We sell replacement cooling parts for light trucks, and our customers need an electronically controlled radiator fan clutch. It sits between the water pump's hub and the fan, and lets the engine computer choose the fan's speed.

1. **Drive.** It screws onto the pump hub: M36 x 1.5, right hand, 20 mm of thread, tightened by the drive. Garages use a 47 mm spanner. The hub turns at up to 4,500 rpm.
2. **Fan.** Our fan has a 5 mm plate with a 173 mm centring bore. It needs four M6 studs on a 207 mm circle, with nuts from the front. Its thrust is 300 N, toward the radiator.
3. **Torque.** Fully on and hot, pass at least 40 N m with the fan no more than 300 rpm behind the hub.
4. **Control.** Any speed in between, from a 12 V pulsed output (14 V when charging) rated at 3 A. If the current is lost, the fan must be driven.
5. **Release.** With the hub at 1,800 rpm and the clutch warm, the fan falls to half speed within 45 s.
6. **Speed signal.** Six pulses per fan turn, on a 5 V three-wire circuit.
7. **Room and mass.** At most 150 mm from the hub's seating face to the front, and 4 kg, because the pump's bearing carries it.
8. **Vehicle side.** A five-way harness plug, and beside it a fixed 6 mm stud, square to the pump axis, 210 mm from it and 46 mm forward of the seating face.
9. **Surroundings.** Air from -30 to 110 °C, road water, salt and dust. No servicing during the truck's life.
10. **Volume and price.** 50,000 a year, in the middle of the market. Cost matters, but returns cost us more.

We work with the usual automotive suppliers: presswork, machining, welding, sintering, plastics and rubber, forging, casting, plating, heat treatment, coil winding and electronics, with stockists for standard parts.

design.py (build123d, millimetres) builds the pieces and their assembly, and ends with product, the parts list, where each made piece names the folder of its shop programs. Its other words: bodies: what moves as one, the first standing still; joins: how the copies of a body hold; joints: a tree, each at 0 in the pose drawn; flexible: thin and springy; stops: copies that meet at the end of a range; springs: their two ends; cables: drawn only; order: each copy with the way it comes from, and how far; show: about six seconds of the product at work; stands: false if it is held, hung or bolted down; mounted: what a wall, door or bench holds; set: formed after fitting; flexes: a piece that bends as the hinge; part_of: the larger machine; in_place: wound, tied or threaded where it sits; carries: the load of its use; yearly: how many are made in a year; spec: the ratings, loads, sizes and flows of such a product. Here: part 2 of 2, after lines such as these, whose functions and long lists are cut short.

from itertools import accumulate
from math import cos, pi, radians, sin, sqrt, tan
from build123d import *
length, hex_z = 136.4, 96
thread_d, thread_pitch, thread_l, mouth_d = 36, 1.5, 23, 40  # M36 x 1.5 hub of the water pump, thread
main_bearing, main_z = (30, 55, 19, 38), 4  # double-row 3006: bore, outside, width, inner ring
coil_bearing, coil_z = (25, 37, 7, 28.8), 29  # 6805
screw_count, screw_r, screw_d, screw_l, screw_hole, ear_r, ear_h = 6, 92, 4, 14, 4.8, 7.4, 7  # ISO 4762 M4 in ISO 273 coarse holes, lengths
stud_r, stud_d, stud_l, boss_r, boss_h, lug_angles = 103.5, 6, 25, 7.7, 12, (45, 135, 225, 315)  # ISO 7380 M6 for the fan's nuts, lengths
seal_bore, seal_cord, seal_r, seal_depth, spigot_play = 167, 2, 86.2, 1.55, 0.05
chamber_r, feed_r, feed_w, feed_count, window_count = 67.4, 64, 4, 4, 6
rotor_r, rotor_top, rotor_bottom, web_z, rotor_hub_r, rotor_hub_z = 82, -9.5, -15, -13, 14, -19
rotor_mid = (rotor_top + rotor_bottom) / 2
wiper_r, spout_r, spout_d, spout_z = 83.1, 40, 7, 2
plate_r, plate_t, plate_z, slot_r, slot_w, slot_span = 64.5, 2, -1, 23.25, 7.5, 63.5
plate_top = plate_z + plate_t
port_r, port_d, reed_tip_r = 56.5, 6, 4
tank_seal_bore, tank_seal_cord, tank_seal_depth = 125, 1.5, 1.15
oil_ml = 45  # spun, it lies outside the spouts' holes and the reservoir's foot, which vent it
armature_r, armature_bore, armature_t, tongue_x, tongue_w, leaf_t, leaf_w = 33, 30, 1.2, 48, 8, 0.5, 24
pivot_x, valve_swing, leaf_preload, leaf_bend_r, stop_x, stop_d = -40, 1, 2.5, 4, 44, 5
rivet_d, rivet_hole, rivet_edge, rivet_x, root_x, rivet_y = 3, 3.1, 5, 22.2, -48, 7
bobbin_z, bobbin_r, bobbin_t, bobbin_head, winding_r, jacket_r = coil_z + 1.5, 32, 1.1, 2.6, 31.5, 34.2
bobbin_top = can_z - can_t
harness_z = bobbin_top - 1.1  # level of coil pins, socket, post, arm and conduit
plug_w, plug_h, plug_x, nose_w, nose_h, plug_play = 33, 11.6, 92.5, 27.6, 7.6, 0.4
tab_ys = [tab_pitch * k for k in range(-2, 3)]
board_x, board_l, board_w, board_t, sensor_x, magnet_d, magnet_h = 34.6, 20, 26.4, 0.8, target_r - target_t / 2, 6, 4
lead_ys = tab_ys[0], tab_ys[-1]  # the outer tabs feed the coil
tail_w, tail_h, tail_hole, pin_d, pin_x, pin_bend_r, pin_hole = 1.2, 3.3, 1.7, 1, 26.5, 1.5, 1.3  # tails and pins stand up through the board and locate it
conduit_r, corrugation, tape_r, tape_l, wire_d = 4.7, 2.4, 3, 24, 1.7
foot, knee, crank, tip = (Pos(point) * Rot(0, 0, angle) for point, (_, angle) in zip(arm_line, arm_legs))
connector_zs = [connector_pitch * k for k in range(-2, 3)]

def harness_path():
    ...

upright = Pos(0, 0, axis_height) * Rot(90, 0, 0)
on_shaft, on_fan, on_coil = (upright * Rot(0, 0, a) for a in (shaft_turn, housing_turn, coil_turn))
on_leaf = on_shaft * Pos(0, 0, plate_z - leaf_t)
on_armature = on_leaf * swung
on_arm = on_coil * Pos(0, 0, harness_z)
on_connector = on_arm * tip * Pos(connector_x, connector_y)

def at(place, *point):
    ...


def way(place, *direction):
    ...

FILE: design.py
def wire(k, colour):
    """One of the five wires, from the plug through the conduit to the vehicle's connector."""
    path, turn = harness_path(), radians(72 * k)
    run = [Plane(path @ u, x_dir=(0, 0, 1), z_dir=path % u).location for u in (0, 0.04, 0.15, 0.35, 0.48, 0.65, 0.85, 1)]
    return {"d": wire_d, "finish": f"{colour} plastic", "through": [
        ["coil", at(on_arm, plug_x, tab_ys[k], 0), way(on_arm, 1, 0, 0)],
        *[["coil", at(on_arm * p, 1.5 * cos(turn), 1.5 * sin(turn), 0), way(on_arm * p, 0, 0, 1)] for p in run],
        ["coil", at(on_connector, 0, 0, connector_zs[k]), way(on_connector, 1, 0, 0)]]}


def coil_lead(y):
    """An end of the winding, wrapped round its pin and soldered before the body is moulded; the wraps are left out"""
    start = Vector(winding_r, 0).rotate(Axis.Z, 1.4 * y)
    return {"d": 0.5, "finish": "copper", "through": [["coil", at(on_coil, start.X, start.Y, bobbin_top - bobbin_head), way(on_coil, 1, 0, 0)],
                                                      ["coil", at(on_coil, bobbin_r, y, harness_z - pin_d / 2), way(on_coil, 0, 0, 1)]]}

rear, front, outward = [0, -1, 0], [0, 1, 0], way(on_coil, 1, 0, 0)
terminals, pins = [f"Terminal-{k + 1}" for k in range(len(tab_ys))], ["Coil pin-1", "Coil pin-2"]
rivets, root_rivets = [f"Rivet-{k + 1}" for k in range(4)], ["Root rivet-1", "Root rivet-2"]
screws, studs = [f"Housing screw-{k + 1}" for k in range(screw_count)], [f"Fan stud-{k + 1}" for k in range(len(lug_angles))]
plug_unit, connector_unit = "keyed 5-way plug for 2.8 mm tabs, with seal, retainer and wire lock", "sealed 5-way vehicle connector, with wire lock and push-in holder"
main_unit = "double-row angular contact ball bearing 3006-2RS, 30 x 55 x 19, clearance C4, low-temperature FKM seals, grease for 150 C"

product = {
    "name": "Electronic viscous fan clutch",
    "yearly": 50000,
    "part_of": "truck engine",
    "stands": False,
    "mounted": ["Shaft-1"],  # the pump's hub turns the shaft, and a stud in the grommet holds the coil still
    "carries": [{"on": studs, "newtons": 300, "way": front}],  # the fan's thrust
    "spec": {
        "size": [None, length, None], "grams": 3400, "volts": 12, "watts": 18,
        "mates": [["Shaft-1", f"M{thread_d}x{thread_pitch}"], ["Cover-1", f"PCD {2 * stud_r:.0f}"]],
        "loads": [{"joint": "drive", "newton_metres": 80}, {"in": "Cover-1", "bar": 2}],  # hot air and spun oil as one even pressure
        # The reed shuts the supply; the return stays open, and only the wipers' pressure makes it one-way
        "flows": [{"of": "silicone oil", "bar": 1, "in": at(on_shaft, port_r, 0, plate_top - 0.3), "out": at(on_shaft, chamber_r, 0, rotor_mid), "open": {"valve": 0}},
                  {"of": "silicone oil", "bar": 3, "in": at(on_shaft, 0, rotor_r - 2, rotor_mid), "out": at(on_shaft, 0, spout_r, spout_z + 2), "open": {"valve": valve_swing}}],
    },
    "pieces": {
        "Housing": {"folder": "housing", "material": "aluminium A380", "finish": "#8e8e90 cast aluminium"},
        "Cover": {"folder": "cover", "material": "aluminium A380", "finish": "#8e8e90 cast aluminium"},
        "Rotor": {"folder": "rotor", "material": "aluminium A380", "finish": "aluminium"},
        "Shaft": {"folder": "shaft", "material": "steel C45", "finish": "blackened steel", "set": True},  # dark phosphate
        "Flux insert": {"folder": "flux_insert", "material": "mild steel S235", "finish": "nickel", "set": True},
        "Speed target": {"folder": "speed_target", "material": "steel DC01", "finish": "zinc steel"},
        "Spacer": {"folder": "spacer", "material": "stainless steel 303", "finish": "stainless steel"},
        "Coil spacer": {"folder": "coil_spacer", "material": "stainless steel 303", "finish": "stainless steel"},
        "Valve plate": {"folder": "valve_plate", "material": "steel DC01", "finish": "steel"},
        "Reservoir": {"folder": "reservoir", "material": "steel DC01", "finish": "steel", "set": True},
        "Armature": {"folder": "armature", "material": "steel DC01", "finish": "steel"},
        "Leaf spring": {"folder": "leaf_spring", "material": "spring steel", "finish": "steel", "flexible": True},
        "Reed": {"folder": "reed", "material": "spring steel", "finish": "steel"},
        "Coil can": {"folder": "coil_can", "material": "steel DC01", "finish": "#7a7069 zinc steel"},
        "Coil hub": {"folder": "coil_hub", "material": "mild steel S235", "finish": "zinc steel", "set": True},
        "Bobbin": {"folder": "bobbin", "material": "PPS-GF40", "finish": "brown plastic"},
        "Coil body": {"folder": "coil_body", "material": "PA6-GF30", "finish": "black plastic"},
        "Terminal": {"folder": "terminal", "material": "brass C260", "finish": "tin"},
        "Coil pin": {"folder": "coil_pin", "material": "brass C260", "finish": "tin"},
        "Sensor board": {"folder": "sensor_board", "material": "FR4", "finish": "green plastic"},
        "Arm": {"folder": "arm", "material": "PA6-GF30", "finish": "black plastic"},
        "Bushing": {"folder": "bushing", "material": "silicone", "finish": "#c4502c rubber"},
        "Grommet": {"folder": "grommet", "material": "rubber EPDM", "finish": "black rubber"},
        "Winding": {"bought": "enamelled copper wire 0.5 mm, class 200, wound to a coil of 12 V 8 ohm", "material": "copper", "finish": "copper", "grams": 160},
        "Oil": {"bought": f"silicone oil 30000 cSt, {oil_ml} mL", "material": "silicone oil", "finish": "clear", "grams": round(0.97 * oil_ml)},
        "Potting": {"bought": "epoxy potting resin", "material": "resin", "finish": "black plastic", "grams": 5},
        "Magnet": {"bought": f"MAGNET {magnet_d}x{magnet_h}"},  # samarium cobalt, poled to aid the coil's stray field
        "Main bearing inner ring": {"bought": main_unit, "material": "bearing steel 100Cr6", "finish": "steel", "grams": 60},
        "Main bearing outer ring": {"bought": main_unit, "material": "bearing steel 100Cr6", "finish": "steel", "grams": 110},
        "Coil bearing inner ring": {"bought": "BEARING 6805"},  # two low-temperature FKM seals and grease for 150 C
        "Coil bearing outer ring": {"bought": "BEARING 6805"},
        "O-ring": {"bought": f"ORING {seal_bore}x{seal_cord}", "material": "rubber FKM low-temperature"},
        "Reservoir seal": {"bought": f"ORING {tank_seal_bore}x{tank_seal_cord}", "material": "rubber FKM low-temperature"},
        "Housing screw": {"bought": f"ISO4762 M{screw_d}x{screw_l}", "finish": "zinc steel"},
        "Fan stud": {"bought": f"ISO7380 M{stud_d}x{stud_l}", "finish": "zinc steel"},
        "Rivet": {"bought": f"RIVET {rivet_d}x{leaf_t + armature_t}"},
        "Root rivet": {"bought": f"RIVET {rivet_d}x{leaf_t + plate_t}"},
        "Plug": {"bought": plug_unit, "material": "PA6", "finish": "black plastic", "grams": 9},
        "Plug seal": {"bought": plug_unit, "material": "silicone", "finish": "#c4502c rubber", "grams": 0.4},
        "Plug retainer": {"bought": plug_unit, "material": "PA6", "finish": "grey plastic", "grams": 1},
        "Plug lock": {"bought": plug_unit, "material": "PA6", "finish": "#8a3a8c plastic", "grams": 0.3},
        "Connector": {"bought": connector_unit, "material": "PA6", "finish": "black plastic", "grams": 10},
        "Connector lock": {"bought": connector_unit, "material": "PA6", "finish": "#8a3a8c plastic", "grams": 1},
        "Clip": {"bought": "push-in conduit clip for a 5 mm hole", "material": "PA6", "finish": "black plastic", "grams": 1, "flexible": True},
        "Conduit": {"bought": "corrugated conduit hose 9.4 mm with taped ends", "material": "PA6", "finish": "black plastic", "grams": 5, "flexible": True},
    },
    "bodies": {
        "coil": ["Coil body-1"],
        "shaft": ["Shaft-1", "Coil bearing inner ring-1", "Coil spacer-1", "Main bearing inner ring-1", "Spacer-1", "Valve plate-1", "Reservoir-1", "Rotor-1",
                  "Reservoir seal-1", "Oil-1", "Leaf spring-1", *root_rivets],
        "armature": ["Armature-1", "Reed-1", *rivets],
        "fan": ["Housing-1", "Flux insert-1", "Speed target-1", "Main bearing outer ring-1", "O-ring-1", "Cover-1", *screws, *studs],
    },
    "joins": [
        ["Winding-1", "Bobbin-1", "linked"], ["Coil body-1", "Bobbin-1", "overmould"], ["Coil body-1", "Winding-1", "overmould"],
        *[["Bobbin-1", p, "overmould"] for p in pins], *[["Coil body-1", t, "overmould"] for t in terminals + pins], *[[t, "Sensor board-1", "solder"] for t in terminals + pins],
        ["Magnet-1", "Sensor board-1", "glue"], ["Potting-1", "Coil body-1", "glue"],
        ["Coil hub-1", "Coil can-1", "stake"], ["Coil bearing outer ring-1", "Coil hub-1", "press"], ["Coil hub-1", "Coil bearing outer ring-1", "stake"],
        ["Grommet-1", "Arm-1", "snap"], ["Bushing-1", "Arm-1", "press"], ["Bushing-1", "Coil body-1", "press"],  # its lip and the post's barb hold it too
        ["Plug-1", "Coil body-1", "snap"], ["Plug retainer-1", "Plug-1", "snap"], ["Connector-1", "Arm-1", "snap"], ["Clip-1", "Arm-1", "snap"], ["Clip-1", "Conduit-1", "clamp"],
        ["Coil bearing inner ring-1", "Shaft-1", "press"], ["Coil spacer-1", "Shaft-1", "press"], ["Main bearing inner ring-1", "Coil spacer-1", "press"],
        ["Rotor-1", "Shaft-1", "press"], ["Shaft-1", "Rotor-1", "stake"], ["Reservoir-1", "Valve plate-1", "crimp"],
        ["Housing-1", "Flux insert-1", "overmould"], ["Main bearing outer ring-1", "Flux insert-1", "press"], ["Flux insert-1", "Main bearing outer ring-1", "stake"],
        ["Flux insert-1", "Speed target-1", "stake"],
        *[[s, "Cover-1", "glue"] for s in screws + studs],  # thread locker for 180 C
    ],
    "joints": [
        {"name": "drive", "type": "hinge", "on": "coil", "moves": "shaft", "at": at(upright, 0, 0, coil_z), "axis": front},
        {"name": "slip", "type": "hinge", "on": "shaft", "moves": "fan", "at": at(upright, 0, 0, main_z), "axis": rear},
        {"name": "valve", "type": "hinge", "on": "shaft", "moves": "armature", "at": at(on_leaf, pivot_x, 0, leaf_t / 2), "axis": way(on_leaf, 0, -1, 0),
         "range": [0, valve_swing], "flexes": "Leaf spring-1"},
    ],
    "stops": [{"joint": "valve", "at": 0, "between": ["Armature-1", "Rotor-1"]}, {"joint": "valve", "at": valve_swing, "between": ["Reed-1", "Valve plate-1"]}],
    "springs": [{"copy": "Leaf spring-1", "from": ["shaft", at(on_leaf, root_x, 0, leaf_t / 2)], "to": ["armature", at(on_armature, -rivet_x, 0, leaf_t / 2)]}],
    "cables": [*[wire(k, colour) for k, colour in enumerate(("#d8453c", "#e8702e", "#6a4a38", "#e4e0d4", "#1f9a5c"))], *map(coil_lead, lead_ys)],
    "order": [
        {"group": "coil unit", "steps": [  # the bobbin is really moulded round the pins, and the body round the wound bobbin and the terminals
            {"put": ["Bobbin-1"]}, {"put": pins, "from": outward, "travel": 10}, {"put": ["Winding-1"], "in_place": "wound"},
            {"put": ["Coil body-1"], "from": rear, "travel": 35}, {"put": terminals, "from": outward, "travel": 35},
            {"put": ["Sensor board-1"], "from": rear, "travel": 20}, {"put": ["Magnet-1"], "from": rear, "travel": 20}, {"put": ["Potting-1"], "in_place": "poured"},
            {"put": ["Coil can-1"], "from": rear, "travel": 40}, {"put": ["Coil hub-1"], "from": front, "travel": 30},
            {"put": ["Coil bearing outer ring-1", "Coil bearing inner ring-1"], "from": front, "travel": 15}]},
        {"group": "housing unit", "steps": [  # the housing is really cast round the insert
            {"put": ["Flux insert-1"]}, {"put": ["Housing-1"], "from": rear, "travel": 35},
            {"put": ["Main bearing outer ring-1", "Main bearing inner ring-1"], "from": front, "travel": 30},
            {"put": ["Speed target-1"], "from": rear, "travel": 10}]},
        {"group": "rotor unit", "steps": [  # the spouts enter the plate in plain view, and both then go onto the shaft as one
            {"put": ["Armature-1"]}, {"put": ["Reed-1", "Leaf spring-1"], "from": rear, "travel": 10},
            {"put": rivets, "from": way(on_armature, 0, 0, 1), "travel": 10},
            {"put": ["Valve plate-1"], "from": rear, "travel": 10}, {"put": root_rivets, "from": rear, "travel": 10},
            {"put": ["Reservoir seal-1"], "from": rear, "travel": 10}, {"put": ["Reservoir-1"], "from": rear, "travel": 15},
            {"put": ["Rotor-1"], "from": front, "travel": 20}]},
        {"group": "tether", "steps": [
            {"put": ["Arm-1"]}, {"put": ["Bushing-1"], "from": outward, "travel": 25}, {"put": ["Grommet-1"], "from": way(on_arm * tip, 0, 1, 0), "travel": 20}]},
        {"put": ["Shaft-1"]}, {"put": ["@coil unit"], "from": front, "travel": 80}, {"put": ["Coil spacer-1"], "from": front, "travel": 50},
        {"put": ["@housing unit"], "from": front, "travel": 60}, {"put": ["Spacer-1"], "from": front, "travel": 30},
        {"put": ["@rotor unit"], "from": front, "travel": 40}, {"put": ["Oil-1"], "in_place": "poured"},  # dosed through the rotor's windows
        {"put": ["O-ring-1"], "from": front, "travel": 25}, {"put": ["Cover-1"], "from": front, "travel": 25},
        {"put": screws, "from": rear, "travel": 35}, {"put": studs, "from": rear, "travel": 35},
        # The shut clutch is leak-tested at 2 bar, and balanced to 200 g mm by drilling its pads and lugs; neither is drawn
        {"put": ["@tether"], "from": outward, "travel": 30},
        # Plug, wires, conduit and connector really come as one limp harness
        {"put": ["Plug-1", "Plug seal-1", "Plug retainer-1", "Plug lock-1"], "from": outward, "travel": 30},
        {"put": ["Connector-1", "Connector lock-1"], "from": way(on_arm * tip, 0, -1, 0), "travel": 20},
        {"put": ["Clip-1"], "from": way(on_arm * knee, 0, -1, 0), "travel": 20}, {"put": ["Conduit-1"], "from": way(on_arm * knee, 0, -1, 0), "travel": 20},
    ],
    "show": [{"move": {"drive": 400, "slip": 40}, "seconds": 2, "steady": True},
             {"move": {"drive": 500, "slip": 85, "valve": valve_swing}, "seconds": 0.5, "steady": True},
             {"move": {"drive": 800, "slip": 325}, "seconds": 1.5, "steady": True},
             {"move": {"drive": 900, "slip": 370, "valve": 0}, "seconds": 0.5, "steady": True},
             {"move": {"drive": 1200, "slip": 400}, "seconds": 1.5, "steady": True}],
}
